Subject: Small walking humanoid for gait experiments

Hello,

Our research group studies how little actuation a walking machine needs. We would like you to design a small servo-driven humanoid that walks with only two servos, and has a turning head, two arms and two grippers. We will build one a year for our own experiments and rebuild it often.

It has to walk forward at 15 mm/s or more on a level, dry laboratory floor, and turn on the spot. Friction under the soles is 0.3 to 0.5. The arms should lift through 80° with 50 g in each hand, and the grippers should take objects up to 40 mm wide. The head must turn 40° each way and carry our ultrasonic ranging module: a 50 x 24 mm board with two 16 mm transducers and a four-pole plug at 2 mm pitch. Please leave sockets for six more sensors with that plug.

It runs from its own 12 V supply for half an hour. A stop button on the front must take power off every servo.

Standing, it must fit a shelf bay 750 mm high and 350 mm wide. We are aiming for 3.5 kg. One person lifts it all day, so 4.5 kg is the limit.

Our students bolt their own experiments on, so the structure should follow the perforated construction kit we already use: 32 mm channel, 8 mm holes at 16 mm pitch, 3.7 mm holes on 16 mm circles round them, 3/16 inch axles and 6-32 screws.

The work will be done by a small sheet-metal and machine shop that also has 3D printers. It won't make dies or moulds for a single robot, and one technician assembles it with hand tools.

Regards,
The gait group

## Design

**What two servos have to do**

Walking needs the weight moved over one foot and the free foot moved forward. With two servos, one gets each job, and every other leg joint has to follow passively. The worst cases are standing on one foot, and turning on the spot, where both soles slide under the full weight. I size for the 4.5 kg limit, 44 N.

**Getting the weight over one foot**

Each foot is two 64 x 192 mm plates side by side, with its inner edge 24 mm from the robot's middle. The weight must cross that edge.

One way is to slide the battery sideways. A 0.6 kg pack would have to move 4.5 x 24 / 0.6 = 180 mm each way just to reach the edge. With a 115 mm pack that sweeps 475 mm, far over the 350 mm bay.

So the whole body leans. A servo low on the chest turns a rocker with a link pin 52 mm to each side. Two 256 mm links run down to points 80 mm outboard of the feet's roll axles. By those levers the body leans about 52/80 = 0.65 of the rocker's angle. Holding 14° gives about 9°, and with the mass centre some 0.27 m above the roll axle the weight moves about 0.27 x sin 9° = 42 mm. That puts it 17 to 18 mm inside the edge.

The servo pushes to 17.5° to start the body over, then eases back so that the sole settles. I estimate 0.4 N m to lean, and 1 to 1.5 N m for a moment at push-off and landing. A standard servo stalls at 0.59 N m, so this one is a metal-gear type of 2.3 N m in the same case.

**Keeping the soles flat through the stride**

A single upright per leg would tilt the foot with the leg. At 6° of swing a 192 mm sole would lift one end by 192 x sin 6° = 20 mm. Two uprights per leg, 64 mm apart and 256 mm between pivots, form a parallelogram that keeps the foot level without a servo.

The stride servo hangs under the chest, shaft down. Its 32 mm crank drives two 64 mm bars to crossbars halfway up the legs, so the feet move twice as far as the crank pins. At ±25° each foot moves 2 x 32 x sin 25° = 27 mm either way, and the body advances 54 mm a half step. A half step takes 3 s, which gives 18 mm/s.

Turning sets the torque. The feet move at twice the crank's radius, so it takes 44 N x 0.5 x 2 x 0.032 m = 1.4 N m. A 1.5 N m metal-gear servo is only about 6% above that, and the sum leaves out friction in the pivots.

**Pivots in thin sheet**

Most pivots have a bushing in each of two channel walls 32 mm apart, which takes tilting well. The lean links can't have that. They need two crossed pivots at each end, and three of those four join single sheets.

There a 10 mm bronze bushing is pressed through the sheet into a ring or hub behind it. The flanges of two such bushings run on each other. The stride pins and the head get the same kind of bearing.

The 3/16 inch axles are small for standing on one foot. I estimate up to 3 N m on a front hip axle. With its flat the section modulus is about 9.6 mm³, so the stress is 3000 / 9.6 = 310 MPa. That is above the yield of 6061 aluminium, so the axles are tempered 42CrMo4, which yields at 750 MPa or more.

**Arms, hands and head**

The farther hand holds its load 0.26 m from the shoulder, which takes 0.13 N m. The arm, about 0.29 kg with its centre taken at 0.13 m, adds 0.37 N m, making 0.50 in all. A standard servo driving directly lasts at half its stall torque, 0.30 N m. An 80-tooth gear fixed to the chest and a 40-tooth pinion on the arm's servo give 0.59 x 2 x 0.95 / 2 = 0.56 N m. The head uses the same pair of gears.

In each gripper one servo turns two meshed sectors, and parallel links keep the jaws square. Over 50° each jaw moves 22.8 mm, so the hand opens to about 45 mm. The rubber pads are toed in by 1.5°, so that they come parallel once the grip has taken up the pivots' play.

**Catching a fall**

Stopped in mid-step or pushed too hard, the robot can fall. So it walks on a slack line from an overhead rail, hooked to a catch bar behind the chest. The head's leads sweep about 105 mm behind its axis. The bar therefore passes below them and reaches 132 mm back, where the line rises clear.

The line is 4 mm polyamide with a snap hook, comes with the robot and runs along the rail on a ring. The rail belongs to the laboratory. For 1 m of line it lies 456 + 1000 - 40 = 1416 mm above the floor, and it must bear the pull of a catch, worked out below. It is set to 40 mm of slack with the robot standing. On 1 m of line, leaning takes up about 12 mm of that and turning 10 mm.

If the line gives 4 mm under the robot's weight, a drop of 40 mm pulls with about 250 N and stretches it by 23 mm. The bar's eye, 456 mm up, then stops at 456 - 40 - 23 = 393 mm. Chest, head and lowered hands lie within 370 mm of it, so they stay off the floor. The feet can touch it, and so can a raised hand.

The bar is a hoop of 2 mm sheet, 28 mm high. Each of its sides takes 250 x 0.131 / 2 = 16 N m, which makes about 90 MPa at the screw holes. The sheet yields at about 190 MPa.

That holds for a pull along the bar's height. In a sideways fall its sides bend over their 2 mm: 100 N makes 100 x 0.131 / 4 = 3.3 N m in each, or 3300 / 13.1 = 250 MPa at the screw holes. That is above the yield, so the bar needs thicker sides or a diagonal brace, which aren't drawn yet.

**Made without dies**

- **Sheet.** Channels, flats and brackets are 5052-H32 aluminium, mostly 2 mm, laser-cut and folded with an inside radius of one thickness. Seats for bushings are reamed after bending. The catch bar's sides are too long for a press brake at its width, so its 28 mm strip is bent round a block in the vice. Some holes are 4.2 mm instead of 3.7 to take up the scatter of bends.
- **Turned pieces.** Axles, hubs, backing rings and the pressed bushings are turned. Gears are hobbed from 6061-T6.
- **Printed pieces.** Grippers, holders and the controller's base are PA12. Printed pivots get 0.3 mm of play, the least in which they turn. The controller's cover is clear resin, so its board can be seen.
- **Soles.** Their screws are countersunk flush, because the robot rocks over the sole's edge.

**Supply, control and leads**

Servos, horns, battery, switch, connectors, collars and the 11 mm bushings are bought. The battery is a 12 V, 3 Ah NiMH pack on a tray across the hips, with a 10 A fuse and a rocker switch.

Two 6 V converters feed the seven servos. With everything stalled the pack gives 5.4 A, so it lasts 3 / 5.4 = 0.56 h even then. The red button shuts both converters down. The board has eight sensor sockets, one of them for the ranging module.

Leads run down the front of the controller through ties. Four of the ties go through saddles on its case, so no pull reaches a plug. Clips guide the right gripper's lead down its arm and hold the head's leads off the gears. The left gripper has a curly lead that stretches with the arm.

**Putting it together and taking it apart**

Pressed bushings and backing rings go into their sheets first. Each roll axle is held by its heel end while channels, spacers and ankles are threaded on from the toe.

The body is built up next, with both leg servos, the controller's base and the battery tray, while their nuts can still be reached. The catch bar follows, because it stands in the way of those nuts; its own are pressed into it. Hip axles then join body and legs, followed by the stride pins and lean links. Board, battery, arms and head come last.

Collars, hubs and clips come off with hand tools. An arm slides off its axle once the outer collar is loosened and its leads are freed.

**Check against the brief**

- **Two servos for walking:** met.
- **Speed, 15 mm/s:** 18 mm/s by geometry without slip; to be tested.
- **Turning on the spot:** to be tested. At friction 0.5 the servo works near stall, and its lasting torque is only 0.75 N m, so turns must be short. If it stalls, the lean servo's 2.3 N m type fits the same place, but would load its 5 A converter with 6 A at full stall, so that must grow too.
- **Arms, 80° with 50 g:** met, 90° and 0.50 of 0.56 N m by estimate. The 90° uses all 180° of the servo.
- **Objects of 40 mm:** met, 45 mm. The left gripper opens fully only with its arm 10° off the leg.
- **Head, 40° each way:** met, 45°.
- **Ranging module and six more sensors:** met, seven sockets free.
- **Half an hour at 12 V:** met, 33 minutes at rated capacity even with every servo stalled. A pack gives somewhat less than that at such a current, but walking draws far less.
- **Stop button:** met. Stopped in mid-step, the robot can fall, so it walks only on its line. The catch bar must first be stiffened sideways. The catch is then to be tested before release, with the robot switched off and let fall into the line, sideways too. The rail isn't part of the robot. Does the group have one about 1.4 m up that bears 250 N, or can it put one up?
- **Height 750 mm, width 350 mm:** met, about 670 mm over the head's lead and 304 mm over the feet.
- **Mass:** about 4.1 kg by estimate. That is only 0.4 kg under the 4.5 kg limit, so the robot must be weighed before release; the 3.5 kg aim is missed. Steel axles, doubled uprights and the battery are the reason. Does the group accept 4.1 kg, or should we work out a lighter pack that still lasts half an hour of walking, and thinner uprights, at some cost in stiffness? The model has neither, and the two may not save the whole 0.6 kg.
- **Kit pattern:** met, with 32 mm channel, 8 mm holes at 16 mm pitch, 3.7 mm holes on 16 mm circles, 3/16 inch axles and 6-32 screws. Only the lean servo's bracket and the catch bar are held by M3.

The weakest spot is the push-off. Too little and the body drops back; too much and it falls flat over the edge. The push has to be trimmed on the finished robot, to half a degree.

design.py (build123d, millimetres) builds the pieces and their assembly, and ends with product, the parts list, where each made piece names the folder of its shop programs. Its other words: bodies: what moves as one, the first standing still; joins: how the copies of a body hold; joints: a tree, each at 0 in the pose drawn; loops: pins that close a linkage; couples: gears, screws, belts and cables; cables: drawn only; order: each copy with the way it comes from, and how far; show: about six seconds of the product at work; yearly: how many are made in a year; spec: the ratings, loads, sizes and flows of such a product; drives: what moves each axis; tools: tool points with their payload; balances: it walks, flies, swims or balances. Part 1 of 4:

FILE: design.py
"""Two-servo walking biped with a turning head, two arms and two grippers, in a perforated aluminium kit system."""
from collections import defaultdict
from contextlib import contextmanager
from math import acos, asin, atan2, copysign, cos, degrees, hypot, pi, radians, sin, sqrt, tan

from build123d import *


# ---------------------------------------------------------------- kit system
PITCH = 16
BIG_HOLE, SMALL_HOLE, WIDE_HOLE = 8, 3.7, 4.2  # wide holes take up the scatter of bends
RING = PITCH / 2  # radius on which the small holes stand round a big one
SHEET, THIN_SHEET = 2, 1.5  # the inside bend radius is one thickness
CHANNEL = 32
HALF = CHANNEL / 2
CORNER = 2
FLAT_WIDTH = 27
SLOT_ARC = 110
PLATE_WIDTH, PLATE_LENGTH = 64, 192
L_BASE, L_UPRIGHT = 18, 20  # from the outside of the bend to the big hole of each leg
U_WIDTH, U_LENGTH, U_DROP, U_EAR = 27.4, 28, 14, 12
CORNER_LEG, CORNER_PIVOT = 28, 14
HORN_ACCESS = 5  # the horn screw goes in between the rocker's two brackets
ELBOW_PIVOT = 18  # clears the forearm's round end of the bend
PLAY = 0.1
THRUST_D, THRUST_BORE, THRUST = 10, 5.3, 1  # steel washer on which the head's bushing stands

# 3/16 inch axles with one flat, and what goes on them
AXLE, AXLE_FLAT, BORE, CHAMFER = 4.76, 2, 4.8, 0.3
ROLL_AXLE, CROSS_AXLE, HIP_AXLE, SHOULDER_AXLE, PIVOT_AXLE, SHORT_AXLE = 216, 100, 90, 70, 62, 50
# a big hole that takes a bushing or a hub's boss is reamed: kit bushings and hubs slip in, short bushings are pressed in
JOURNAL, PRESSED_JOURNAL, FLANGE_D, FLANGE = 7.94, 8.03, 10, 1
BUSHING, SHORT_BUSHING = 11, 3
COLLAR_D, COLLAR = 11, 6.35
HUB_D, HUB, HUB_BOSS = 22, 6.4, 2
SPACER_D, SPACER_BORE, SHORT_SPACER, LONG_SPACER, ANKLE_SPACER = 9.5, 5, 7, 10, 12
SET_THREAD, COLLAR_SET, HUB_SET = 4, 4, 8

# pivots of the lean linkage, the stride pins and the head, which bear tilting moments: a long bushing is pressed through each sheet
# into a ring or hub behind it, and its flange is the thrust face
BACKING, THRUST_FLANGE_D, OIL_HOLE = 7, 12, 2.5
LONG_JOURNAL = SHEET + BACKING
SHEET_GAP = 2 * FLANGE + PLAY  # two flanges run on each other between the sheets of a pivot
LINK_PIN, LINK_PIN_END = 28, 1.4
E_CLIP_GROOVE, E_CLIP_D, E_CLIP, E_CLIP_MOUTH, GROOVE_WIDTH = 3.2, 7, 0.6, 2.7, 0.65  # DIN 6799
GROOVE_REACH = SHEET_GAP / 2 + LONG_JOURNAL + PLAY  # from the middle of a pivot
LINK_PIN_MIDDLE = LINK_PIN_END + GROOVE_WIDTH + GROOVE_REACH
LINK_PIN_GROOVES = (LINK_PIN_END, LINK_PIN_MIDDLE + GROOVE_REACH)
PIN, PIN_REACH = 14, SHEET + FLANGE + 2 * PLAY  # through the short bushings of the stride crank and a bar, which lie face to face between its clips
PIN_GROOVES = (PIN / 2 - PIN_REACH - GROOVE_WIDTH, PIN / 2 + PIN_REACH)
NECK_SHANK, NECK_FLATS = 9, (16, 9)  # the neck axle is round where the head runs on it

# 6-32 UNC fasteners
THREAD, THREAD_PITCH = 3.5, 0.794
HEAD_D, HEAD, BUTTON_D, BUTTON = 5.7, 3.5, 6.6, 2
SCREWS = {"Short screw": 7.9, "Long screw": 12.7, "Gear screw": 22.2, "Button screw": 9.5, "Sole screw": 7.9}
SOLE_HOLE, COUNTERSINK, COUNTERSINK_ANGLE, FLAT_HEAD_D = 4, 6.4, 82, 6.2  # ASME B18.6.3 flat trim heads of size 5, sunk into the soles
NUT_FLATS, NUT, WASHER_D, WASHER = 7.9, 3.4, 8.2, 0.6
SMALL_NUT_FLATS, SMALL_WASHER_D = 6.35, 7.3  # clear the ears of the toe knuckles at any angle
CLINCH_HOLE, CLINCH_SHANK, CLINCH_D, CLINCH, CLINCH_THREAD = 4.2, 0.9, 6.3, 1.5, 3  # self-clinching nut M3
STANDOFF_FLATS, STANDOFF, LONG_STANDOFF, STANDOFF_STUD, STANDOFF_DEPTH = 6.35, 16, 19, 6.4, 8

MODULE, GEAR_TEETH, PINION_TEETH, GEAR_FACE, BACKLASH = 0.8, 80, 40, 6, 0.08
GEAR_CENTRES = MODULE * (GEAR_TEETH + PINION_TEETH) / 2
GEAR_WINDOWS, GEAR_WINDOW_RING, GEAR_WINDOW_SINK = 8, 21, 0.8

# standard-size hobby servo: z from the output side of its flange, x from the shaft along the case
SERVO_MIDDLE, SERVO_LENGTH, SERVO_WIDTH, SERVO_DEPTH = 10, 39.8, 19.8, 29
SERVO_TOP, SERVO_BOSS_D, SERVO_BOSS = 6, 13, 9
SERVO_FLANGE_LENGTH, SERVO_FLANGE, SERVO_HOLE = 54, 2.5, 4.5
RIB_SPAN, RIB_WIDTH, RIB = 51, 1.2, 1.5  # over the ribs of both tabs
CASE_SCREW_INSET, CASE_SCREW_POCKET, CASE_SCREW_HEAD, CASE_SCREW_SINK = 2, 4.8, 3.4, 1.6
GATE_MARK = (1.6, 0.6)  # in the middle of the bottom cover
SERVO_HOLES = [(SERVO_MIDDLE + x, y) for x in (-24, 24) for y in (-5, 5)]
SERVO_LEAD = (SERVO_MIDDLE - SERVO_LENGTH / 2 - 2, 0, 3 - SERVO_DEPTH)
SPLINE_D, SPLINE_ROOT, SPLINE_TEETH, SPLINE_TOP, SPLINE_THREAD = 6, 5.4, 24, 13.5, 2.5
HORN_FOOT, HORN_TOP, HORN_DISC = 9.5, 18, 2.5
ARM_HORN_HUB, ARM_HORN_TOP, ARM_HORN, ARM_HORN_ROOT, ARM_HORN_TIP, ARM_HORN_SPAN = 9, 14.3, 2, 5.6, 3.6, 23  # the servo's own two-armed horn
HORN_SCREW_HOLE = 2.8
SERVO_GAP = 0.3
SERVO_OPENING, RIB_SLOT = SERVO_LENGTH + 2 * SERVO_GAP, (RIB_SPAN + 1, 2)
SERVO_PLATE_HEIGHT, SERVO_PLATE_WIDTH, SERVO_PLATE_HOLE, SERVO_MOUNT_LENGTH = 11.5, 28, 11, 58
SERVO_PLATE_POSTS = [(3 * RING, 0), (PITCH, RING), (PITCH, -RING)]
SERVO_PLATE_SPREAD, SPOT_FACE = 0.2, 6  # its screws stand outward in the servo's holes: their heads clear its walls, and the case still holds their nuts
SERVO_PLATE_SCREWS = [(x + copysign(SERVO_PLATE_SPREAD, x - SERVO_MIDDLE), y) for x, y in SERVO_HOLES]
BRACKET_AXIS = 16  # from the outside of a servo bracket's plate to the servo's shaft
BRACKET_EAR, BRACKET_LID = 26, 41
BRACKET_WINDOW, BRACKET_WINDOW_Y = (30, 10), 20
LEAN_FOOT_GAP, LEAN_FOOT_LENGTH, LEAN_FOOT_REACH = 2.2, 36, 30

# ---------------------------------------------------------------- legs and body
LEG = 16 * PITCH  # hip axle to ankle axle
LINK = 16 * PITCH
UPRIGHT_Y = 2 * PITCH
HIP_X = CHANNEL + HALF
LEG_X = HIP_X + CHANNEL + 2 * FLANGE + PLAY
ROLL_X, ANCHOR_X = 40, 120
ROLL_Z = SHEET + HALF
ANKLE_Z = ROLL_Z + U_DROP + L_UPRIGHT
ANKLE_Y = 59  # from the toe to the front ankle
ROLL_OVERHANG = 14
TIE_ROWS = (3 * PITCH, 9 * PITCH)
CHEST_LEAN, SHOULDER_Z = 5, 14 * PITCH
LEAN_SERVO_Z = -238.3  # along the chest, from the shoulder axles; here both lean links fit their pins
STRIDE_SERVO_Y, CRANK, STRIDE_BAR, STRIDE_BAR_END = 30, 2 * PITCH, 4 * PITCH, 14
STRIDE_BAR_Z = -102.5  # from the hip axles
CRANK_Z = STRIDE_BAR_Z + SHEET + 2 * PLAY
STRIDE_SERVO_Z = CRANK_Z + SHEET + HORN_TOP
HANGER_BACK, HANGER_FRONT, HANGER_EAR, HANGER_RIM = 22, 44, 12, 7
CATCH_REACH, CATCH_BAR_Z, CATCH_BAR_WIDTH = 132, -4 * PITCH, 28  # the head's leads sweep 105 mm behind its axis, above the bar
ARM_X = CHANNEL + SHEET + HUB + GEAR_FACE + SHORT_SPACER + 2 * PLAY + FLANGE + HALF
ELBOW_Z, FOREARM, FOREARM_SLOPE = -6 * PITCH, 4 * PITCH, 45
NECK_Z = L_UPRIGHT + SHEET
NECK_GEAR_Z = NECK_Z + CHANNEL + HUB + GEAR_FACE  # top face
HEAD_FLOOR = THRUST + PLAY + NECK_SHANK + FLANGE  # above the neck gear
HEAD_SERVO_POSTS = HEAD_FLOOR + HALF - HORN_TOP

STRIDE_POSE, SHOULDER_POSE = 13, 6
STRIDE_RANGE, LEAN_RANGE, SHOULDER_RANGE, HEAD_RANGE, GRIP_RANGE = 30, 27, 90, 45, 50
# A half step as lean, share of the stride and seconds. The push starts the body over the sole's inner edge, and its momentum carries it on while the servo
# eases back, so that the sole settles instead of falling; there the weight is 17 mm inside the edge and the other foot 11 mm clear. It is let down slowly.
# The push is trimmed on the robot, to half a degree.
GAIT = [(17.5, 0, 1.05), (14, 0, 0.2), (14, 0.5, 0.5), (10, 1, 0.6), (0, 1, 0.65)]
GAIT_STRIDE = 25
GRIP_SQUEEZE = 2  # the servo drives on past shut, to take up the play and press the pads
LINK_TWIST = 5
LEFT_ARM_CLEAR = 10  # the left gripper opens wide once its arm is this far off the leg

# ---------------------------------------------------------------- gripper: x across, y toward the tips, z toward the sectors
SECTOR_TEETH, SECTOR_BACKLASH, SECTOR_FROM, SECTOR_TO = 38, 0.2, -4, 12  # teeth counted from the line of centres
SECTOR_X = MODULE * SECTOR_TEETH / 2
GRIP_CRANK, GRIP_CRANK_ANGLE, JAW_PINS = 27, 21, 23
CRANK_END = (-GRIP_CRANK * sin(radians(GRIP_CRANK_ANGLE)), GRIP_CRANK * cos(radians(GRIP_CRANK_ANGLE)))
SECTOR_KNEE, SECTOR_ARM, LINK_KNEE, LINK_ARM, EYE_D = (1, 12.5), 8, (2.5, 15), 6.5, 9
SPARE_HOLE, SPARE_HOLE_AT = 2.5, 7  # in each link, from the jaw's pin
GRIP_PLATE, GRIP_LEVER, SECTOR_FACE, GRIP_PLAY = 3, 3.2, 4.6, 0.2
POST_D, POST_HOLE, POST_PILOT = 4.7, 5, 1.7  # the least play in which printed pivots turn
POST, SECTOR_POST = GRIP_LEVER + 2 * GRIP_PLAY, SECTOR_FACE + 2 * GRIP_PLAY
GRIP_OUTLINE = [(10, -46), (10, -29), (26, -14), (47, -14), (47, 12), (20, 20)]
TAIL_Y, TAIL_PAD = -30, 2
GRIP_SERVO_DROP, GRIP_SERVO_POST, TAPPING_PILOT = 8, 6.5, 2.3
JAW_GAP, JAW_TIP, JAW_EYE_Y, JAW_EYE_D = 0.3, 49, 42, 10
JAW_BACK = [(26.5, 9), (11, 31), (2.5, JAW_TIP)]
JAW_WINDOW = [(2, 9), (19, 9), (5.5, 28), (2, 28)]
PAD_FROM, PAD_TO, PAD_HEIGHT, PAD = 8, 35, 12, 2
PAD_RUBBER, PAD_TOE_IN = 1, 1.5  # the pads come parallel when the grip has taken up the pivots' play
PIVOT_THREAD, PIVOT_SCREW, PIVOT_HEAD = 2.2, 4.5, 6.5

# ---------------------------------------------------------------- ranger: x across, y up, z forward
HOLDER_WIDTH, HOLDER_FROM, HOLDER_TO, HOLDER, TONGUE = 55, -4, 35.5, 3, 26
HOLDER_TOP_ROW, HOLDER_BOSS_D, HOLDER_BOSS = 32, 5, 2
RANGER_WIDTH, RANGER_HEIGHT, RANGER_Y, PCB = 50, 24, 17, 1.6
RANGER_SCREWS = [(-8, 9), (22, 0), (-5.5, -9.5)]
EYE_X, EYE_Y, TRANSDUCER_D, TRANSDUCER = 11.5, -1, 16, 12
GROVE_LENGTH, GROVE_WIDTH, GROVE_HEIGHT, GROVE_WALL, GROVE_FLOOR, GROVE_PITCH = 10, 5, 8, 0.6, 2, 2  # Grove HY2.0, four poles

# ---------------------------------------------------------------- controller: x across, y up, z forward from the chest
CONTROLLER_Z = -141
CASE_WIDTH, CASE_LENGTH, CASE_WALL, CASE_TOP, CASE_CORNER = 88, 124, 1.6, 21.6, 3
BASE, BASE_FLOOR, BASE_TOP_EDGE, BASE_BOTTOM_EDGE = 4, 2, 73, -65
HOOD_TOP, HOOD_X, HOOD_Y, HOOD_STEP = 25.7, 13, 8, -20.5  # raised over the capacitors, the USB socket and the supply poles
BASE_LEDGE, BASE_RIM, BASE_FIELD = 2, 0.9, 1  # the top flange is sunk within a rim
BASE_SCREWS = [(x, z - CONTROLLER_Z) for z in (-4 * PITCH - RING, -12 * PITCH - RING) for x in (-HALF, HALF)]
BOARD_WIDTH, BOARD_LENGTH, BOARD_Z, BOARD_HOLE = 84, 120, 6.4, 3.2
BOARD_SCREWS = [(x, y) for y in (55, -55) for x in (-37.5, 37.5)]
BOARD_BOSS, COVER_POST, COVER_POST_BORE, COVER_POST_FLOOR = 7, 8.6, 6, 2
COVER_LIFT = 0.5  # the posts clamp the board before the wall meets the base
BASE_WINDOW = (66, 104)
GROVE_SOCKETS = [(x, y) for y in (51.5, 35.5) for x in (-15, -3, 9, 21)]
RANGER_PORT = 6
SERVO_HEADERS = [(-15 + 4.5 * k, 22.5) for k in range(7)]
HEADER_PITCH, HEADER_BASE, HEADER_PIN, HEADER_PIN_LENGTH, PLUG_LENGTH = 2.54, 2.5, 0.64, 6, 14
STOP_BUTTON, START_BUTTON, BUTTON_CAP_D, BUTTON_HEIGHT = (-33, 42), (-33, 25.5), 12.5, 16
POLE, POLE_LENGTH, POLE_X = 7.9, 24.6, -40  # Anderson Powerpole 15-45 housing
POLE_GROOVE_X, POLE_GROOVE, POLE_KEY = 2.4, 2.5, 2.1  # the housings' cross grooves take the cover's keys
MATED_POLES, PLUG_BARREL_X, PLUG_BARREL_D, PLUG_BARREL, PLUG_TONGUE = 41.2, -17, 3.4, 6, 0.6
MOTOR_POLES = [8 - k * POLE for k in range(4)]
SUPPLY_POLES = [-27 - k * POLE for k in range(2)]  # each red over black
CONTACT_X, CONTACT_ROW, CONTACT_D, CONTACT_HOLE = -25, 4.6, 1.7, 2  # where the poles' contacts enter the board
POLE_MOUTH, CONTACT_BLADE = POLE - POLE_LENGTH / 2, 4
USB_LEG_X, USB_LEGS, USB_LEG_HOLE = 35, 12.04, 2.3
USB_AT, USB_LENGTH, USB_WIDTH, USB_HEIGHT = (37, -3.5), 16, 12, 11  # USB type B receptacle
CAPACITORS = [(21.5, -2), (21.5, -13), (21.5, -24), (23.5, -35), (12.5, -35), (-16, -51)]
CAPACITOR_D, CAPACITOR = 10, 12.5
BAY_X, BAY_Y, BAY_TOP = -24, 29, 14.6  # the cover is sunk round the sensor sockets

# ---------------------------------------------------------------- supply
BATTERY_LENGTH, CELL, BATTERY_HEIGHT, BATTERY_FRONT = 115, 23, 46, 24.5  # ten sub-C cells in two rows
BATTERY_PAD, STRAP, STRAP_WIDTH, STRAP_Z = 3, 1.5, 12, 12
TRAY_SHEET, TRAY_LENGTH, TRAY_LIP, TRAY_PLAY, TRAY_WINDOW, TRAY_WINDOW_AT = 1, 120, 10, 0.3, (44, 26), (31, 4)
PAD_LENGTH, STRAP_SEAT, TOP_STRAP_WIDTH = 102, 42, 20
SWITCH_Z, SWITCH_X, SWITCH_Y, SWITCH_HOLDER, SWITCH_HOLDER_WIDTH = -7 * PITCH, 42, 24, 2.5, 28
SWITCH_CUT_OUT = (19.4, 13.2)  # for a rocker switch of 19 x 13
FUSE_HOLDER, FUSE_WIDTH, FUSE_HEIGHT, BATTERY_CONNECTOR = 26, 14, 9, 41
CONNECTOR_Z, ZIP_TIE_Z, ZIP_TIE, ZIP_TIE_WIDTH = -142, -8 * PITCH, 1, 2.5
CONDUIT_Z, CONDUIT, CONDUIT_D, CONDUIT_BORE = -11 * PITCH, 70, 7.94, 6.35  # a tube of 5/16 x 1/4 inch takes the switch's leads through the chest
SWITCH_TABS, SWITCH_DEPTH, SWITCH_TAB, TAB_ENGAGED, RECEPTACLE = 7, 17.1, (0.8, 4.8), 5.6, 15  # 4.8 mm blade terminals
PLUG_GRIP = 0.02

# ---------------------------------------------------------------- harness
WIRE, POWER_WIRE, LANE, COUPLING = 1.3, 2.6, 1.4, 22
TIE_BORE, TIE_D, TIE_WIDTH = 14, 16.6, 10
# ties that go through saddles on the controller's case, so that no pull reaches a plug: place, height and heading
COVER_TIES = {"waist": (1, -41, 46, 256), "right": (-37, -39, 45, 120), "left": (33, -28, 41, 0)}
SIDE_TIE_Y, SADDLE, SADDLE_BAR, SADDLE_SLOT = 9, 3, 2.5, (2, TIE_WIDTH + 1)
# nylon P-clips, and the brackets that hold two of them behind the shoulder gears
CLIPS, CLIP_BAND, CLIP_WIDTH, CLIP_TAB = {"Small clip": 4, "Large clip": 6}, 0.8, 8, 4.5
CLIP_FOOT, CLIP_REACH = 2 * CLIP_BAND, 9.5  # from the screw to the loop's middle, with room for a socket on the nut
LEAD_BRACKET_Z, LEAD_BRACKET_WIDTH, LEAD_BRACKET_FRONT, LEAD_BRACKET_BACK, LEAD_BRACKET_HOLE = -2 * PITCH, 10, 11.8, 60, 9

X, Y, Z = Vector(1, 0, 0), Vector(0, 1, 0), Vector(0, 0, 1)
ON_BASE = (Align.CENTER, Align.CENTER, Align.MIN)
UNDER_BASE = (Align.CENTER, Align.CENTER, Align.MAX)


# ================================================================ sketches that pieces share
def polar(radius, angle, centre=(0, 0)):
    return centre[0] + radius * cos(radians(angle)), centre[1] + radius * sin(radians(angle))


def ring(centre=(0, 0), count=8, start=0):
    """The small holes round one big hole."""
    return [polar(RING, start + 360 * k / count, centre) for k in range(count)]


def row(count):
    """A row along x: big holes at the pitch, four small ones round every second, eight round every fourth."""
    big = [((k - (count - 1) / 2) * PITCH, 0) for k in range(count)]
    return big, [p for k in range(0, count, 2) for p in ring(big[k], 4 if k % 4 else 8)]


def holes(big, small, wide=()):
    with BuildSketch() as sketch:
        for places, diameter in ((big, BIG_HOLE), (small, SMALL_HOLE), (wide, WIDE_HOLE)):
            if places:
                with Locations(*places):
                    Circle(diameter / 2)
    return sketch.sketch


def folded(corners, thickness):
    """Section of a bent sheet, from the corners of its middle line."""
    with BuildSketch() as section:
        with BuildLine():
            FilletPolyline(*corners, radius=1.5 * thickness)
            offset(amount=thickness / 2, side=Side.BOTH, kind=Kind.INTERSECTION)
        make_face()
        for end, inner in ((corners[0], corners[1]), (corners[-1], corners[-2])):
            with Locations(Location(end, degrees(atan2(end[1] - inner[1], end[0] - inner[0])))):
                Rectangle(thickness, 1.1 * thickness, align=(Align.MIN, Align.CENTER), mode=Mode.SUBTRACT)
    return section.sketch


def u_section(width, depth, thickness):
    side = (width - thickness) / 2
    return folded([(-side, depth), (-side, thickness / 2), (side, thickness / 2), (side, depth)], thickness)


def teeth(count, backlash, first=0, last=None):
    """Involute teeth at 20 degrees, tooth 0 on +x; from first to last they make a sector."""
    pitch = MODULE * count / 2
    base, root, tip = pitch * cos(radians(20)), pitch - 1.25 * MODULE, pitch + MODULE

    def half(radius):
        pressure = acos(min(base / radius, 1))
        return degrees((pi * MODULE / 2 - backlash) / (2 * pitch) + tan(radians(20)) - radians(20) - tan(pressure) + pressure)

    step, whole = 360 / count, last is None
    last = count - 1 if whole else last
    arcs = []
    for a in (k * step for k in range(first, last + 1)):
        arcs += [[polar(r, a - half(r)) for r in (root, pitch, tip)], [polar(tip, a + way * half(tip)) for way in (-1, 0, 1)],
                 [polar(r, a + half(r)) for r in (tip, pitch, root)], [polar(root, a + t) for t in (half(root), step / 2, step - half(root))]]
    with BuildSketch() as wheel:
        with BuildLine():
            add([Edge.make_three_point_arc(*points) for points in (arcs if whole else arcs[:-1])])
            if not whole:
                Polyline(arcs[-1][0], (0, 0), arcs[0][0])
        make_face()
    return wheel.sketch


def star(outside, inside, count):
    return [polar((inside if k % 2 else outside) / 2, 180 * k / count) for k in range(2 * count)]


def dog_leg(knee, width):
    """A gripper lever from its pivot over a knee to the jaw's pin."""
    with BuildSketch() as lever:
        for a, b in (((0, 0), knee), (knee, CRANK_END)):
            SlotCenterPoint(((a[0] + b[0]) / 2, (a[1] + b[1]) / 2), b, width)
        with Locations((0, 0), CRANK_END):
            Circle(EYE_D / 2)
    return lever.sketch


# ================================================================ channels: along x, the web on z = 0
def channel(count, web=None, flanges=None, pivot=HALF, thickness=SHEET):
    length, depth = (count + 1) * PITCH, pivot + HALF
    with BuildPart() as part:
        extrude(Plane.YZ * u_section(CHANNEL, depth, thickness), amount=length / 2, both=True)
        fillet(part.edges().filter_by(Axis.Y).group_by(Axis.Z)[-1], CORNER)
        extrude(holes(*(web or row(count))), amount=thickness, mode=Mode.SUBTRACT)
        extrude(Plane.XZ * Pos(0, pivot) * holes(*(flanges or row(count))), amount=HALF, both=True, mode=Mode.SUBTRACT)
    return part.part


def make_leg_channel():
    return channel(17)


def make_chest_channel():
    big, small = row(17)
    hip, lean_servo = big[14], big[15]
    # the hip screws stand level while the chest leans back
    square = ring(hip, 2, 90)
    turned = [p for p in small if min(hypot(p[0] - q[0], p[1] - q[1]) for q in square) > 1] + ring(hip, 2, 90 + CHEST_LEAN)
    return channel(17, web=(big, small + ring(lean_servo, 2, 90)), flanges=(big, turned))


def make_medium_channel():
    return channel(5)


def make_crossbar():
    return channel(5, thickness=THIN_SHEET)


def make_short_channel():
    return channel(1)


def make_elbow_channel():
    return channel(1, pivot=ELBOW_PIVOT)


# ================================================================ flats and plates
def flat(span, big, small):
    with BuildPart() as part:
        with BuildSketch():
            SlotCenterToCenter(span, FLAT_WIDTH)
        extrude(amount=SHEET)
        extrude(holes(big, small), amount=SHEET, mode=Mode.SUBTRACT)
    return part.part


def make_lean_link():
    return flat(LINK, *row(17))


def make_long_flat():
    return flat(4 * PITCH, *row(5))


def make_short_flat():
    big, _ = row(3)
    return flat(2 * PITCH, big, ring(big[0]) + ring(big[-1]))


def make_plain_forearm():
    ends = [(-FOREARM / 2, 0), (FOREARM / 2, 0)]
    return flat(FOREARM, ends, ring(ends[0]) + ring(ends[1]))


def arc_slots(centres):
    with BuildSketch() as slots:
        for centre in centres:
            for middle in (0, 180):
                SlotArc(Edge.make_three_point_arc(*[polar(RING, middle + way * SLOT_ARC / 2, centre) for way in (-1, 0, 1)]), SMALL_HOLE)
    return slots.sketch


def make_slotted_flat():
    ends = [(-PITCH, 0), (PITCH, 0)]
    with BuildPart() as part:
        add(flat(2 * PITCH, ends, ring(count=2, start=90)))
        extrude(arc_slots(ends), amount=SHEET, mode=Mode.SUBTRACT)
    return part.part


def make_stride_bar():
    # from the crossbar's pin to the crank's
    ends = [((0, 0), FLAT_WIDTH / 2), ((STRIDE_BAR, 0), STRIDE_BAR_END / 2)]
    tangent = degrees(acos((FLAT_WIDTH - STRIDE_BAR_END) / 2 / STRIDE_BAR))
    with BuildPart() as part:
        with BuildSketch():
            for centre, radius in ends:
                with Locations(centre):
                    Circle(radius)
            Polygon(*[polar(r, -tangent, c) for c, r in ends], *[polar(r, tangent, c) for c, r in reversed(ends)], align=None)
        extrude(amount=SHEET)
        extrude(holes([(0, 0), *[(k * PITCH, 0) for k in (2, 3)], (STRIDE_BAR, 0)], []), amount=SHEET, mode=Mode.SUBTRACT)
        extrude(arc_slots([(0, 0)]), amount=SHEET, mode=Mode.SUBTRACT)
    return part.part


# either plate of either foot: screws for the short channels in the end rows, for the ties at the edges, and a third for the right foot's front tie
THIRD_TIE_SCREW = polar(RING, 135, (PITCH, TIE_ROWS[0] - PLATE_LENGTH / 2))
SOLE_SCREWS = [(x * RING, y * (PLATE_LENGTH / 2 - HALF)) for y in (-1, 1) for x in (-3, -1, 1, 3)]
SOLE_SCREWS += [(x * RING, y - PLATE_LENGTH / 2) for y in TIE_ROWS for x in (-3, 3)] + [THIRD_TIE_SCREW]


def foot_plate_blank():
    big = [tuple(p.position)[:2] for p in GridLocations(2 * PITCH, 2 * PITCH, 2, 6)]
    with BuildPart() as part:
        with BuildSketch():
            RectangleRounded(PLATE_WIDTH, PLATE_LENGTH, CORNER)
        extrude(amount=SHEET)
        extrude(holes(big, [p for centre in big for p in ring(centre)]), amount=SHEET, mode=Mode.SUBTRACT)
        with Locations(*SOLE_SCREWS):
            Hole(SOLE_HOLE / 2)
    return part.part


def make_foot_plate():
    """The sole is flush, so the robot rocks on its inner edge."""
    with BuildPart() as part:
        add(foot_plate_blank())
        with Locations(*[Location(at, (180, 0, 0)) for at in SOLE_SCREWS]):
            CounterSinkHole(SOLE_HOLE / 2, COUNTERSINK / 2, SHEET, COUNTERSINK_ANGLE)
    return part.part


# ================================================================ brackets: the base on z = 0
def make_l_bracket():
    r, middle = FLAT_WIDTH / 2, SHEET / 2
    with BuildPart() as part:
        extrude(Plane.XZ * folded([(-r, middle), (L_BASE - middle, middle), (L_BASE - middle, L_UPRIGHT + r)], SHEET), amount=r, both=True)
        with BuildSketch():
            SlotCenterPoint((L_BASE, 0), (0, 0), FLAT_WIDTH)
        extrude(amount=L_UPRIGHT + r, mode=Mode.INTERSECT)
        with BuildSketch(Plane.YZ):
            SlotCenterPoint((0, 0), (0, L_UPRIGHT), FLAT_WIDTH)
        extrude(amount=L_BASE, both=True, mode=Mode.INTERSECT)
        extrude(holes([(0, 0)], ring(count=4)), amount=SHEET, mode=Mode.SUBTRACT)
        extrude(Plane.YZ * holes([(0, L_UPRIGHT)], ring((0, L_UPRIGHT))), amount=L_BASE, mode=Mode.SUBTRACT)
    return part.part


def make_u_bracket():
    with BuildPart() as part:
        extrude(Plane.YZ * u_section(U_WIDTH, U_DROP + U_EAR, THIN_SHEET), amount=U_LENGTH / 2, both=True)
        fillet(part.edges().filter_by(Axis.Y).group_by(Axis.Z)[-1], U_EAR)
        extrude(holes([(0, 0)], ring(count=2)), amount=THIN_SHEET, mode=Mode.SUBTRACT)
        # the hole next to the bend is left out
        ear = [p for p in ring((0, U_DROP)) if p[1] > U_DROP - RING + 1]
        extrude(Plane.XZ * holes([(0, U_DROP)], ear), amount=U_WIDTH / 2, both=True, mode=Mode.SUBTRACT)
    return part.part


def make_corner_bracket():
    middle = SHEET / 2
    with BuildPart() as part:
        extrude(Plane.XZ * folded([(-HALF, middle), (HALF - middle, middle), (HALF - middle, CORNER_LEG)], SHEET), amount=HALF, both=True)
        fillet(part.edges().filter_by(Axis.X).group_by(Axis.Z)[-1] + part.edges().filter_by(Axis.Z).group_by(Axis.X)[0], CORNER)
        extrude(holes([(0, 0)], ring(count=4)), amount=SHEET, mode=Mode.SUBTRACT)
        extrude(Plane.YZ * holes([(0, CORNER_PIVOT)], ring((0, CORNER_PIVOT), 4)[:3]), amount=HALF, mode=Mode.SUBTRACT)
        with Locations((-HALF, 0)):
            Hole(HORN_ACCESS / 2)
    return part.part


def servo_plate_blank():
    """Hat section over the servo's nose; the shaft passes at the origin."""
    middle, top = THIN_SHEET / 2, SERVO_PLATE_HEIGHT - THIN_SHEET / 2
    wall, end = SERVO_OPENING / 2 + middle, SERVO_MOUNT_LENGTH / 2
    line = [(-end, top), (-wall, top), (-wall, middle), (wall, middle), (wall, top), (end, top)]
    with BuildPart() as part:
        extrude(Plane.XZ * folded([(SERVO_MIDDLE + x, z) for x, z in line], THIN_SHEET), amount=SERVO_PLATE_WIDTH / 2, both=True)
        tips = part.edges().filter_by(Axis.Z).group_by(Axis.X)
        fillet(tips[0] + tips[-1], CORNER)
        with Locations((SERVO_MIDDLE, 0, SERVO_PLATE_HEIGHT)):  # slots for the servo's ribs, through the bends
            Box(*RIB_SLOT, 3 * THIN_SHEET, align=UNDER_BASE, mode=Mode.SUBTRACT)
    return part.part


def make_servo_plate():
    with BuildPart() as part:
        add(servo_plate_blank())
        extrude(holes([], SERVO_PLATE_SCREWS + SERVO_PLATE_POSTS), amount=SERVO_PLATE_HEIGHT, mode=Mode.SUBTRACT)
        Hole(SERVO_PLATE_HOLE / 2)
        with Locations(*SERVO_PLATE_SCREWS):
            Cylinder(SPOT_FACE / 2, SERVO_PLATE_HEIGHT - THIN_SHEET, align=ON_BASE, mode=Mode.SUBTRACT)
    return part.part


def servo_bracket(ear, lid, lid_length, lid_reach):
    """Plate beside a servo: x along its case, y from its flange to its bottom. Two ears start at y = ear, a lid ends at y = lid."""
    middle, wide, narrow = SHEET / 2, SERVO_MOUNT_LENGTH / 2, lid_length / 2
    line = [(ear + middle, BRACKET_EAR), (ear + middle, middle), (lid - middle, middle), (lid - middle, lid_reach)]
    side = [(wide, ear), (wide, ear + PITCH), (narrow, lid - 3 * SHEET), (narrow, lid)]
    with BuildPart() as part:
        extrude(Plane.YZ.offset(SERVO_MIDDLE) * folded(line, SHEET), amount=wide, both=True)
        with BuildSketch():
            Polygon(*[(SERVO_MIDDLE + x, y) for x, y in side], *[(SERVO_MIDDLE - x, y) for x, y in reversed(side)], align=None)
        extrude(amount=CHANNEL, mode=Mode.INTERSECT)
        with Locations((SERVO_MIDDLE, ear, 0)):
            Box(SERVO_OPENING, 2 * SHEET, CHANNEL, align=(Align.CENTER, Align.MIN, Align.MIN), mode=Mode.SUBTRACT)
        fillet([e for e in part.edges().filter_by(Axis.Y) if e.center().Z > BRACKET_AXIS], CORNER)
        extrude(Plane.XZ.offset(-ear) * holes([], [(x, BRACKET_AXIS + y) for x, y in SERVO_HOLES]), amount=-SHEET, mode=Mode.SUBTRACT)
    return part.part


def make_head_servo_bracket():
    lid = SERVO_DEPTH + 2 * SHEET
    with BuildPart() as part:
        add(servo_bracket(-SHEET, lid, BRACKET_LID, BRACKET_EAR))
        with BuildSketch(Plane.XZ), Locations((SERVO_MIDDLE, BRACKET_AXIS)):
            Rectangle(*RIB_SLOT)
        extrude(amount=SHEET, mode=Mode.SUBTRACT)
        with BuildSketch():
            add(holes([], ring((0, HEAD_SERVO_POSTS), 2)))
            with Locations((SERVO_MIDDLE, BRACKET_WINDOW_Y)):
                RectangleRounded(*BRACKET_WINDOW, CORNER)
        extrude(amount=SHEET, mode=Mode.SUBTRACT)
        extrude(Plane.XZ.offset(-lid) * holes([], [(SERVO_MIDDLE + x, BRACKET_AXIS) for x in (-12, 12)]), amount=SHEET, mode=Mode.SUBTRACT)
    return part.part


LEAN_FOOT = SERVO_DEPTH + LEAN_FOOT_GAP + SHEET
LEAN_FOOT_SCREWS = [(x, -k * PITCH) for k in (15, 16) for x in (-RING, RING)]
LEAN_FOOT_HOLES = [(2 * SERVO_MIDDLE + z - LEAN_SERVO_Z, BRACKET_AXIS + x) for x, z in LEAN_FOOT_SCREWS]


def lean_bracket_blank():
    return servo_bracket(SERVO_FLANGE, LEAN_FOOT, LEAN_FOOT_LENGTH, LEAN_FOOT_REACH)


def make_lean_servo_bracket():
    with BuildPart() as part:
        add(lean_bracket_blank())
        with BuildSketch(Plane.XZ.offset(-LEAN_FOOT)), Locations(*LEAN_FOOT_HOLES):  # for four clinch nuts
            Circle(CLINCH_HOLE / 2)
        extrude(amount=SHEET, mode=Mode.SUBTRACT)
    return part.part


def hanger_holes():
    """The chest's last big hole and the two screws beside it, as the stride hanger meets them."""
    drop = [SHOULDER_Z - 16 * PITCH + step for step in (0, -RING, RING)]
    return [(STRIDE_SERVO_Y - d * sin(radians(CHEST_LEAN)), d * cos(radians(CHEST_LEAN)) - STRIDE_SERVO_Z + THIN_SHEET) for d in drop]


def make_stride_hanger():
    # hangs the stride servo under the chest, shaft down; x points forward from the shaft
    eye, *screws = hanger_holes()
    width, top, sill = 2 * (CHANNEL + THIN_SHEET), eye[1] + HANGER_EAR, 2 * THIN_SHEET + HANGER_RIM
    back, front, lintel = HANGER_RIM - HANGER_BACK, HANGER_FRONT - HANGER_RIM, eye[1] - HANGER_EAR - HANGER_RIM / 2
    with BuildPart() as part:
        extrude(Plane.YZ.offset(-HANGER_BACK) * u_section(width, top, THIN_SHEET), amount=HANGER_BACK + HANGER_FRONT)
        with BuildSketch(Plane.XZ) as side:
            Polygon((-HANGER_BACK, 0), (HANGER_FRONT, 0), (HANGER_FRONT, top), (eye[0] - HANGER_EAR, top), (-HANGER_BACK, HANGER_EAR), align=None)
            fillet(side.vertices().filter_by_position(Axis.Y, HANGER_EAR, top), RING / 2)
        extrude(amount=width / 2, both=True, mode=Mode.INTERSECT)
        with BuildSketch(Plane.XZ) as window:
            Polygon((back, sill), (front, sill), (front, lintel), (back + lintel - sill, lintel), align=None)
            fillet(window.vertices(), CORNER)
            add(holes([eye], [], screws))
        extrude(amount=width / 2, both=True, mode=Mode.SUBTRACT)
        with BuildSketch(), Locations((SERVO_MIDDLE, 0)):
            RectangleRounded(SERVO_OPENING, SERVO_WIDTH + 2 * SERVO_GAP, 1)
            Rectangle(*RIB_SLOT)
            with GridLocations(0, (width + SERVO_WIDTH) / 2 - THIN_SHEET, 1, 2):
                RectangleRounded(front - back, HANGER_RIM + THIN_SHEET, CORNER)
        extrude(amount=THIN_SHEET, mode=Mode.SUBTRACT)
        extrude(holes([], SERVO_HOLES), amount=THIN_SHEET, mode=Mode.SUBTRACT)
    return part.part


# the tray's origin lies under the middle of the pack
TRAY_SCREWS = [(s * HIP_X + x, UPRIGHT_Y - BATTERY_FRONT - CELL) for s in (-1, 1) for x in (-RING, RING)]


def make_battery_tray():
    # spans the hips on the two corner brackets; its lips hold the pack off the chest
    with BuildPart() as part:
        extrude(Plane.YZ * u_section(2 * (CELL + TRAY_PLAY + TRAY_SHEET), TRAY_LIP, TRAY_SHEET), amount=TRAY_LENGTH / 2, both=True)
        with BuildSketch():
            with GridLocations(0, STRAP_SEAT + CELL, 1, 2):  # notches for the top strap
                Rectangle(TOP_STRAP_WIDTH + 1, CELL)
            with Locations(*[(s * TRAY_WINDOW_AT[0], TRAY_WINDOW_AT[1]) for s in (-1, 1)]):
                RectangleRounded(*TRAY_WINDOW, 2 * CORNER)
            add(holes([], [], TRAY_SCREWS))
        extrude(amount=TRAY_LIP, mode=Mode.SUBTRACT)
        fillet(part.edges().filter_by(Axis.Y).group_by(Axis.Z)[-1], CORNER)
    return part.part


def make_lead_bracket():
    # bolted inside a flange of the chest, x to the back; its tab takes a clip
    middle, r = THIN_SHEET / 2, LEAD_BRACKET_WIDTH / 2
    line = [(-LEAD_BRACKET_FRONT, middle), (LEAD_BRACKET_BACK - middle, middle), (LEAD_BRACKET_BACK - middle, LEAD_BRACKET_HOLE + r)]
    with BuildPart() as part:
        extrude(Plane.XZ * folded(line, THIN_SHEET), amount=r, both=True)
        fillet(part.edges().filter_by(Axis.X).group_by(Axis.Z)[-1] + part.edges().filter_by(Axis.Z).group_by(Axis.X)[0], CORNER)
        extrude(holes([], ring(count=2)), amount=THIN_SHEET, mode=Mode.SUBTRACT)
        extrude(Plane.YZ * holes([], [(0, LEAD_BRACKET_HOLE)]), amount=LEAD_BRACKET_BACK, mode=Mode.SUBTRACT)
    return part.part


def make_catch_bar():
    # hoop behind the chest; the line that catches the robot hooks into its eye
    with BuildPart() as part:
        extrude(Plane.YZ * u_section(2 * (CHANNEL - SHEET), CATCH_REACH + LEAD_BRACKET_FRONT, SHEET), amount=CATCH_BAR_WIDTH / 2, both=True)
        fillet(part.edges().filter_by(Axis.Y).group_by(Axis.Z)[-1], CORNER)
        extrude(holes([(0, 0)], []), amount=SHEET, mode=Mode.SUBTRACT)
        with BuildSketch(Plane.XZ), Locations((-RING, CATCH_REACH), (RING, CATCH_REACH)):  # for four clinch nuts
            Circle(CLINCH_HOLE / 2)
        extrude(amount=CHANNEL, both=True, mode=Mode.SUBTRACT)
    return part.part


# ================================================================ turned pieces: along z
def axle(length, flats=None, grooves=()):
    """flats: (from, to) for each, if not one from end to end; grooves: where each begins."""
    with BuildPart() as part:
        Cylinder(AXLE / 2, length, align=ON_BASE)
        chamfer(part.edges().filter_by(GeomType.CIRCLE), CHAMFER)
        for start, end in [(0, length)] if flats is None else flats:
            with Locations((AXLE_FLAT, 0, start)):
                Box(AXLE, AXLE, end - start, align=(Align.MIN, Align.CENTER, Align.MIN), mode=Mode.SUBTRACT)
        for start in grooves:
            with BuildSketch(Plane.XY.offset(start)):
                Circle(AXLE)
                Circle(E_CLIP_GROOVE / 2, mode=Mode.SUBTRACT)
            extrude(amount=GROOVE_WIDTH, mode=Mode.SUBTRACT)
    return part.part


def make_roll_axle():
    return axle(ROLL_AXLE)


def make_cross_axle():
    return axle(CROSS_AXLE)


def make_hip_axle():
    return axle(HIP_AXLE)


def make_shoulder_axle():
    return axle(SHOULDER_AXLE)


def make_pivot_axle():
    return axle(PIVOT_AXLE)


def make_short_axle():
    return axle(SHORT_AXLE)


def make_pin():
    return axle(PIN, [], PIN_GROOVES)


def make_link_pin():
    return axle(LINK_PIN, [], LINK_PIN_GROOVES)


NECK_AXLE_FLATS = [(0, NECK_FLATS[0]), (SHORT_AXLE - NECK_FLATS[1], SHORT_AXLE)]


def make_neck_axle():
    return axle(SHORT_AXLE, NECK_AXLE_FLATS)


def bushing(length, journal, flange=FLANGE_D):
    """The flange stands on z = 0."""
    with BuildPart() as part:
        Cylinder(flange / 2, FLANGE, align=ON_BASE)
        Cylinder(journal / 2, length - FLANGE, align=UNDER_BASE)
        Hole(BORE / 2)
        rims = part.edges().filter_by(GeomType.CIRCLE).group_by(Axis.Z)
        chamfer(rims[0] + [rims[-1].sort_by(SortBy.RADIUS)[0]], CHAMFER)
    return part.part


def make_bushing():
    return bushing(BUSHING, JOURNAL)


def make_short_bushing():
    return bushing(SHORT_BUSHING, PRESSED_JOURNAL)


def make_link_bushing():
    return bushing(LONG_JOURNAL + FLANGE, PRESSED_JOURNAL, THRUST_FLANGE_D)


def make_neck_bushing():
    """The journal below z = 0 is pressed into the head; the shank beyond the flange reaches down to the neck gear."""
    with BuildPart() as part:
        Cylinder(THRUST_FLANGE_D / 2, FLANGE, align=ON_BASE)
        Cylinder(BIG_HOLE / 2, FLANGE + NECK_SHANK, align=ON_BASE)
        Cylinder(PRESSED_JOURNAL / 2, LONG_JOURNAL, align=UNDER_BASE)
        Hole(BORE / 2)
        rims = part.edges().filter_by(GeomType.CIRCLE).group_by(Axis.Z)
        chamfer(rims[0] + rims[-1], CHAMFER)
    return part.part


def backing(diameter, places=()):
    """It is pressed on a bushing and pinches the sheet against the flange; oil put in its cross hole soaks through the bronze."""
    with BuildPart() as part:
        Cylinder(diameter / 2, BACKING, align=ON_BASE)
        Hole(BIG_HOLE / 2)
        chamfer(part.edges().filter_by(GeomType.CIRCLE), CHAMFER)
        if places:
            extrude(holes([], places), amount=BACKING, mode=Mode.SUBTRACT)
        with BuildSketch(Plane.YZ), Locations((0, BACKING / 2)):
            Circle(OIL_HOLE / 2)
        extrude(amount=diameter, mode=Mode.SUBTRACT)
    return part.part


def make_backing_ring():
    return backing(COLLAR_D)


def make_backing_hub():
    return backing(HUB_D, HUB_HOLES)


def spacer(length):
    with BuildPart() as part:
        Cylinder(SPACER_D / 2, length, align=ON_BASE)
        Hole(SPACER_BORE / 2)
        chamfer(part.edges().filter_by(GeomType.CIRCLE), CHAMFER)
    return part.part


def make_short_spacer():
    return spacer(SHORT_SPACER)


def make_long_spacer():
    return spacer(LONG_SPACER)


def make_ankle_spacer():
    return spacer(ANKLE_SPACER)


def make_collar():
    with BuildPart() as part:
        Cylinder(COLLAR_D / 2, COLLAR, align=ON_BASE)
        Hole(BORE / 2)
        chamfer(part.edges().filter_by(GeomType.CIRCLE), CHAMFER)
        with BuildSketch(Plane.YZ):
            with Locations((0, COLLAR / 2)):
                Circle(SET_THREAD / 2)
        extrude(amount=COLLAR_D, mode=Mode.SUBTRACT)
    return part.part


HUB_HOLES = ring(count=4, start=45)


def make_hub():
    """The set screw lies on +x, between two of the four tapped holes."""
    with BuildPart() as part:
        Cylinder(HUB_D / 2, HUB, align=ON_BASE)
        Cylinder(JOURNAL / 2, HUB + HUB_BOSS, align=ON_BASE)
        Hole(BORE / 2)
        chamfer([e for e in part.edges().filter_by(GeomType.CIRCLE) if e.radius > JOURNAL or e.arc_center.Z != HUB], CHAMFER)
        with Locations(*HUB_HOLES):
            Hole(THREAD / 2)
        with BuildSketch(Plane.YZ):
            with Locations((0, HUB / 2)):
                Circle(SET_THREAD / 2)
        extrude(amount=HUB_D, mode=Mode.SUBTRACT)
    return part.part


GEAR_WINDOW_PLACES = [polar(GEAR_WINDOW_RING, 360 * k / GEAR_WINDOWS) for k in range(GEAR_WINDOWS)]


def gear(count, windows):
    with BuildPart() as part:
        extrude(teeth(count, BACKLASH), amount=GEAR_FACE)
        with Locations(Plane.XY.offset(GEAR_FACE), Plane.XY.rotated((180, 0, 0))):
            CounterSinkHole(BIG_HOLE / 2, BIG_HOLE / 2 + CHAMFER, counter_sink_angle=90)
            if windows:
                with Locations(*windows):
                    CounterSinkHole(BIG_HOLE / 2, BIG_HOLE / 2 + GEAR_WINDOW_SINK, counter_sink_angle=90)
        with Locations(*ring(count=4)):
            Hole(SMALL_HOLE / 2)
    return part.part


def make_large_gear():
    return gear(GEAR_TEETH, GEAR_WINDOW_PLACES)


def make_pinion():
    return gear(PINION_TEETH, [])


# ================================================================ gripper
GRIP_SERVO_POSTS = [(SECTOR_X - x, y) for x, y in SERVO_HOLES]
SECTOR_Z = GRIP_PLATE + GRIP_PLAY

ARM_HORN_ANGLE = degrees(atan2(SECTOR_KNEE[1], SECTOR_KNEE[0]))  # one arm lies in the lever, one behind the teeth


def make_gripper_plate():
    link_posts = [(side * (SECTOR_X + JAW_PINS), 0) for side in (-1, 1)]
    with BuildPart() as part:
        with BuildSketch() as outline:
            Polygon(*GRIP_OUTLINE, *[(-x, y) for x, y in reversed(GRIP_OUTLINE)], align=None)
            fillet(outline.vertices(), CORNER)
        extrude(amount=GRIP_PLATE)
        with BuildSketch():
            (half_tail, tail_end) = GRIP_OUTLINE[0]
            with Locations((0, TAIL_Y)):
                RectangleRounded(2 * half_tail, 2 * (TAIL_Y - tail_end), CORNER)
        extrude(amount=-TAIL_PAD)
        with Locations((-SECTOR_X, 0)):
            Cylinder(POST_D / 2, GRIP_PLATE + SECTOR_POST, align=ON_BASE)
        with Locations(*link_posts):
            Cylinder(POST_D / 2, GRIP_PLATE + POST, align=ON_BASE)
            Cylinder(POST_D / 2, POST, align=UNDER_BASE)
        with Locations(*GRIP_SERVO_POSTS):
            Cylinder(GRIP_SERVO_POST / 2, GRIP_SERVO_DROP, align=UNDER_BASE)
            Hole(TAPPING_PILOT / 2)
        with Locations(*link_posts, (-SECTOR_X, 0)):
            Hole(POST_PILOT / 2)
        with Locations((SECTOR_X, 0)):
            Hole(SERVO_BOSS_D / 2 + SERVO_GAP)
        extrude(holes([(0, TAIL_Y), (0, TAIL_Y + PITCH)], ring((0, TAIL_Y), 2, 90)), amount=GRIP_PLATE, both=True, mode=Mode.SUBTRACT)
    return part.part


def sector(phase):
    """Toothed sector with its lever, shut; it meshes toward -x."""
    with BuildPart() as part:
        with BuildSketch():
            add(teeth(SECTOR_TEETH, SECTOR_BACKLASH, SECTOR_FROM, SECTOR_TO), rotation=180 + phase * 360 / SECTOR_TEETH)
            Circle(RING)
            add(dog_leg(SECTOR_KNEE, SECTOR_ARM))
        extrude(amount=SECTOR_FACE)
        with Locations(CRANK_END):
            Hole(POST_HOLE / 2)
    return part.part


def horn_arms(room=0):
    tip = (ARM_HORN_SPAN - ARM_HORN_TIP) / 2
    half = [(-tip, ARM_HORN_TIP / 2 + room), (0, ARM_HORN_ROOT / 2 + room), (tip, ARM_HORN_TIP / 2 + room)]
    with BuildSketch() as arms:
        Polygon(*[(x, -y) for x, y in half], *reversed(half), align=None)
        with GridLocations(2 * tip, 0, 2, 1):
            Circle(ARM_HORN_TIP / 2 + room)
        Circle(ARM_HORN_HUB / 2 + room)
    return arms.sketch


def make_drive_sector():
    with BuildPart() as part:
        add(sector(0))
        with BuildSketch():  # pocket for the servo's horn, on which the centre screw clamps it
            add(horn_arms(PLAY), rotation=ARM_HORN_ANGLE)
        extrude(amount=ARM_HORN_TOP - GRIP_SERVO_DROP - SECTOR_Z, mode=Mode.SUBTRACT)
        Hole(HORN_SCREW_HOLE / 2)
    return part.part


def make_idle_sector():
    with BuildPart() as part:
        add(sector(0.5))
        Hole(POST_HOLE / 2)
        mirror(about=Plane.YZ, mode=Mode.REPLACE)
    return part.part


def make_gripper_link():
    with BuildPart() as part:
        extrude(dog_leg(LINK_KNEE, LINK_ARM), amount=GRIP_LEVER)
        with Locations((0, 0), CRANK_END):
            Hole(POST_HOLE / 2)
        with Locations(Vector(CRANK_END) + (Vector(LINK_KNEE) - CRANK_END).normalized() * SPARE_HOLE_AT):
            Hole(SPARE_HOLE / 2)
    return part.part


# on the drive jaw: the middle of the rubber's face, with z into the jaw and x along it
PAD_FACE = Pos(PLAY / 2 - SECTOR_X - CRANK_END[0], PAD_TO, GRIP_PLATE / 2) * Rot(0, 0, PAD_TOE_IN) * Pos(0, (PAD_FROM - PAD_TO) / 2) * Plane.YZ.location


def make_drive_jaw():
    """The origin is the pin of the sector's lever."""
    face, eye = JAW_GAP - SECTOR_X - CRANK_END[0], EYE_D / 2
    with BuildPart() as part:
        with BuildSketch():
            SlotCenterPoint((JAW_PINS / 2, 0), (0, 0), EYE_D)
            Polygon((-eye, 0), (JAW_PINS + eye, 0), *JAW_BACK, (face, JAW_TIP), (face, PAD_FROM), align=None)
            with BuildSketch(mode=Mode.SUBTRACT) as window:
                Polygon(*JAW_WINDOW, align=None)
                fillet(window.vertices(), 1)
            with Locations((face - JAW_GAP, JAW_EYE_Y)):
                Circle(JAW_EYE_D / 2 - 1, mode=Mode.SUBTRACT)
        extrude(amount=GRIP_PLATE)
        with Locations(PAD_FACE * Pos(0, 0, PAD_RUBBER)):
            Box(PAD_TO - PAD_FROM, PAD_HEIGHT, PAD, align=ON_BASE)
            with Locations((-PAD, 0)):
                Box(PAD_TO - PAD_FROM + 2 * PAD, PAD_HEIGHT, PAD, align=UNDER_BASE, mode=Mode.SUBTRACT)
        with Locations((JAW_PINS, 0)):
            Cylinder(POST_D / 2, POST, align=UNDER_BASE)
            Cylinder(POST_D / 2, GRIP_PLATE + POST, align=ON_BASE)
        Cylinder(POST_D / 2, GRIP_PLATE + SECTOR_POST, align=ON_BASE)
        with Locations((0, 0), (JAW_PINS, 0)):
            Hole(POST_PILOT / 2)
    return part.part


def make_idle_jaw():
    with BuildPart() as part:
        add(make_drive_jaw())
        mirror(about=Plane.YZ, mode=Mode.REPLACE)
    return part.part


def make_jaw_pad():
    with BuildPart() as part:
        with BuildSketch():
            RectangleRounded(PAD_TO - PAD_FROM - PLAY, PAD_HEIGHT, 0.5)
        extrude(amount=PAD_RUBBER)
    return part.part


# ================================================================ holders and the controller's case
def make_sensor_holder():
    rows = [(x * RING, y) for x in (-2, -1, 1, 2) for y in (0, HOLDER_TOP_ROW)]
    with BuildPart() as part:
        with BuildSketch() as outline:
            with Locations((0, HOLDER_FROM)):
                Rectangle(HOLDER_WIDTH, HOLDER_TO - HOLDER_FROM, align=(Align.CENTER, Align.MIN))
            SlotCenterPoint((0, -RING), (0, -PITCH), TONGUE)
            fillet(outline.vertices().filter_by_position(Axis.Y, HOLDER_FROM, HOLDER_TO), CORNER)
        extrude(amount=HOLDER)
        extrude(holes([(0, -PITCH)], rows + [(0, 0)] + ring((0, -PITCH), 4)), amount=HOLDER, mode=Mode.SUBTRACT)
        with Locations(*[(x, RANGER_Y + y) for x, y in RANGER_SCREWS]):
            Cylinder(HOLDER_BOSS_D / 2, HOLDER + HOLDER_BOSS, align=ON_BASE)
            Hole(POST_PILOT / 2)
    return part.part


def make_switch_holder():
    # angle with two gussets on the chest's side; x points to the back
    middle, r = SWITCH_X - CHANNEL, SWITCH_HOLDER_WIDTH / 2
    with BuildPart() as part:
        with BuildSketch(Plane.XZ):
            Polygon((-RING, 0), (SWITCH_Y, 0), (SWITCH_Y, 2 * middle), (SWITCH_Y - SWITCH_HOLDER, 2 * middle), (-RING, SWITCH_HOLDER), align=None)
        extrude(amount=r, both=True)
        with Locations((SWITCH_Y - SWITCH_HOLDER, 0, SWITCH_HOLDER)):
            Box(2 * SWITCH_Y, 2 * (r - SWITCH_HOLDER), 2 * middle, align=(Align.MAX, Align.CENTER, Align.MIN), mode=Mode.SUBTRACT)
        with BuildSketch(Plane.YZ.offset(SWITCH_Y)), Locations((0, middle)):
            Rectangle(*SWITCH_CUT_OUT)
        extrude(amount=-SWITCH_HOLDER, mode=Mode.SUBTRACT)
        extrude(holes([], ring(count=2, start=90)), amount=SWITCH_HOLDER, mode=Mode.SUBTRACT)
    return part.part


def saddle(reach):
    """Loop for a tie whose axis is z; it stands on y = -reach."""
    bar, (slot, length) = sqrt(TIE_BORE**2 - SADDLE**2) / 2, SADDLE_SLOT
    with BuildPart() as part:
        with BuildSketch(Plane.YZ) as side:
            with Locations((-reach, 0)):
                Rectangle(reach - bar + SADDLE_BAR, length + 2 * SADDLE, align=(Align.MIN, Align.CENTER))
            fillet(side.vertices().group_by(Axis.X)[-1], CORNER)
            with Locations((-bar, 0)):
                Rectangle(slot, length, align=(Align.MAX, Align.CENTER), mode=Mode.SUBTRACT)
        extrude(amount=SADDLE / 2, both=True)
    return part.part


SIDE_TIE_REACH = TIE_D / 2 + 1
CASE_TIES = {name: Pos(x, y, z) * Rot(0, 0, heading) * Plane.YZ.location for name, (x, y, z, heading) in COVER_TIES.items()}
CASE_TIES["side"] = Pos(CASE_WIDTH / 2 + SIDE_TIE_REACH, SIDE_TIE_Y, SADDLE / 2) * Plane.ZX.location


def make_controller_base():
    with BuildPart() as part:
        with BuildSketch():
            with Locations((0, BASE_BOTTOM_EDGE)):
                RectangleRounded(CASE_WIDTH, BASE_TOP_EDGE - BASE_BOTTOM_EDGE, CASE_CORNER, align=(Align.CENTER, Align.MIN))
        extrude(amount=BASE)
        with Locations((0, CASE_LENGTH / 2 + SERVO_GAP, BASE)):  # ledge along the cover
            Box(CASE_WIDTH, BASE_LEDGE, BASE_LEDGE, align=(Align.CENTER, Align.MIN, Align.MIN))
        field = CASE_LENGTH / 2 + SERVO_GAP + BASE_LEDGE
        with BuildSketch(Plane.XY.offset(BASE)), Locations((0, field)):
            RectangleRounded(CASE_WIDTH - 2 * BASE_RIM, BASE_TOP_EDGE - BASE_RIM - field, CASE_CORNER - BASE_RIM, align=(Align.CENTER, Align.MIN))
        extrude(amount=-BASE_FIELD, mode=Mode.SUBTRACT)
        with BuildSketch(Plane.XY.offset(BASE_FLOOR)):  # room for the board's leads
            RectangleRounded(BOARD_WIDTH - 2 * CASE_WALL, BOARD_LENGTH, CASE_CORNER)
            with Locations(*BASE_SCREWS[2:]):
                Circle(BUTTON_D / 2 + SERVO_GAP)
        extrude(amount=BASE, mode=Mode.SUBTRACT)
        with Locations(*BOARD_SCREWS):
            Cylinder(BOARD_BOSS / 2, BOARD_Z, align=ON_BASE)
            Hole(TAPPING_PILOT / 2)
        spare = [(x * PITCH, BASE_SCREWS[0][1]) for x in (-2, 0, 2)]
        extrude(holes([], spare, BASE_SCREWS), amount=BASE, mode=Mode.SUBTRACT)
        with BuildSketch():
            RectangleRounded(*BASE_WINDOW, CASE_CORNER)
        extrude(amount=BASE, mode=Mode.SUBTRACT)
        with Locations(CASE_TIES["side"]):
            add(saddle(SIDE_TIE_REACH))
    return part.part


BOARD_TOP = BOARD_Z + PCB


def hood(inset):
    x, low, inner, step, top = CASE_WIDTH / 2 - inset, inset - CASE_LENGTH / 2, HOOD_X + inset, HOOD_STEP - inset, HOOD_Y - inset
    with BuildSketch() as outline:
        Polygon((-x, low), (x, low), (x, top), (inner, top), (inner, step), (-x, step), align=None)
        fillet(outline.vertices().group_by(Axis.Y)[0], CASE_CORNER - inset)
        fillet(outline.vertices().group_by(Axis.Y)[-1].sort_by(Axis.X)[0], 2 * CASE_CORNER - inset)
    return outline.sketch


def bay(outset):
    with BuildSketch() as outline, Locations((BAY_X - outset, BAY_Y - outset)):
        RectangleRounded(CASE_WIDTH, CASE_LENGTH, 1 + outset, align=Align.MIN)
    return outline.sketch
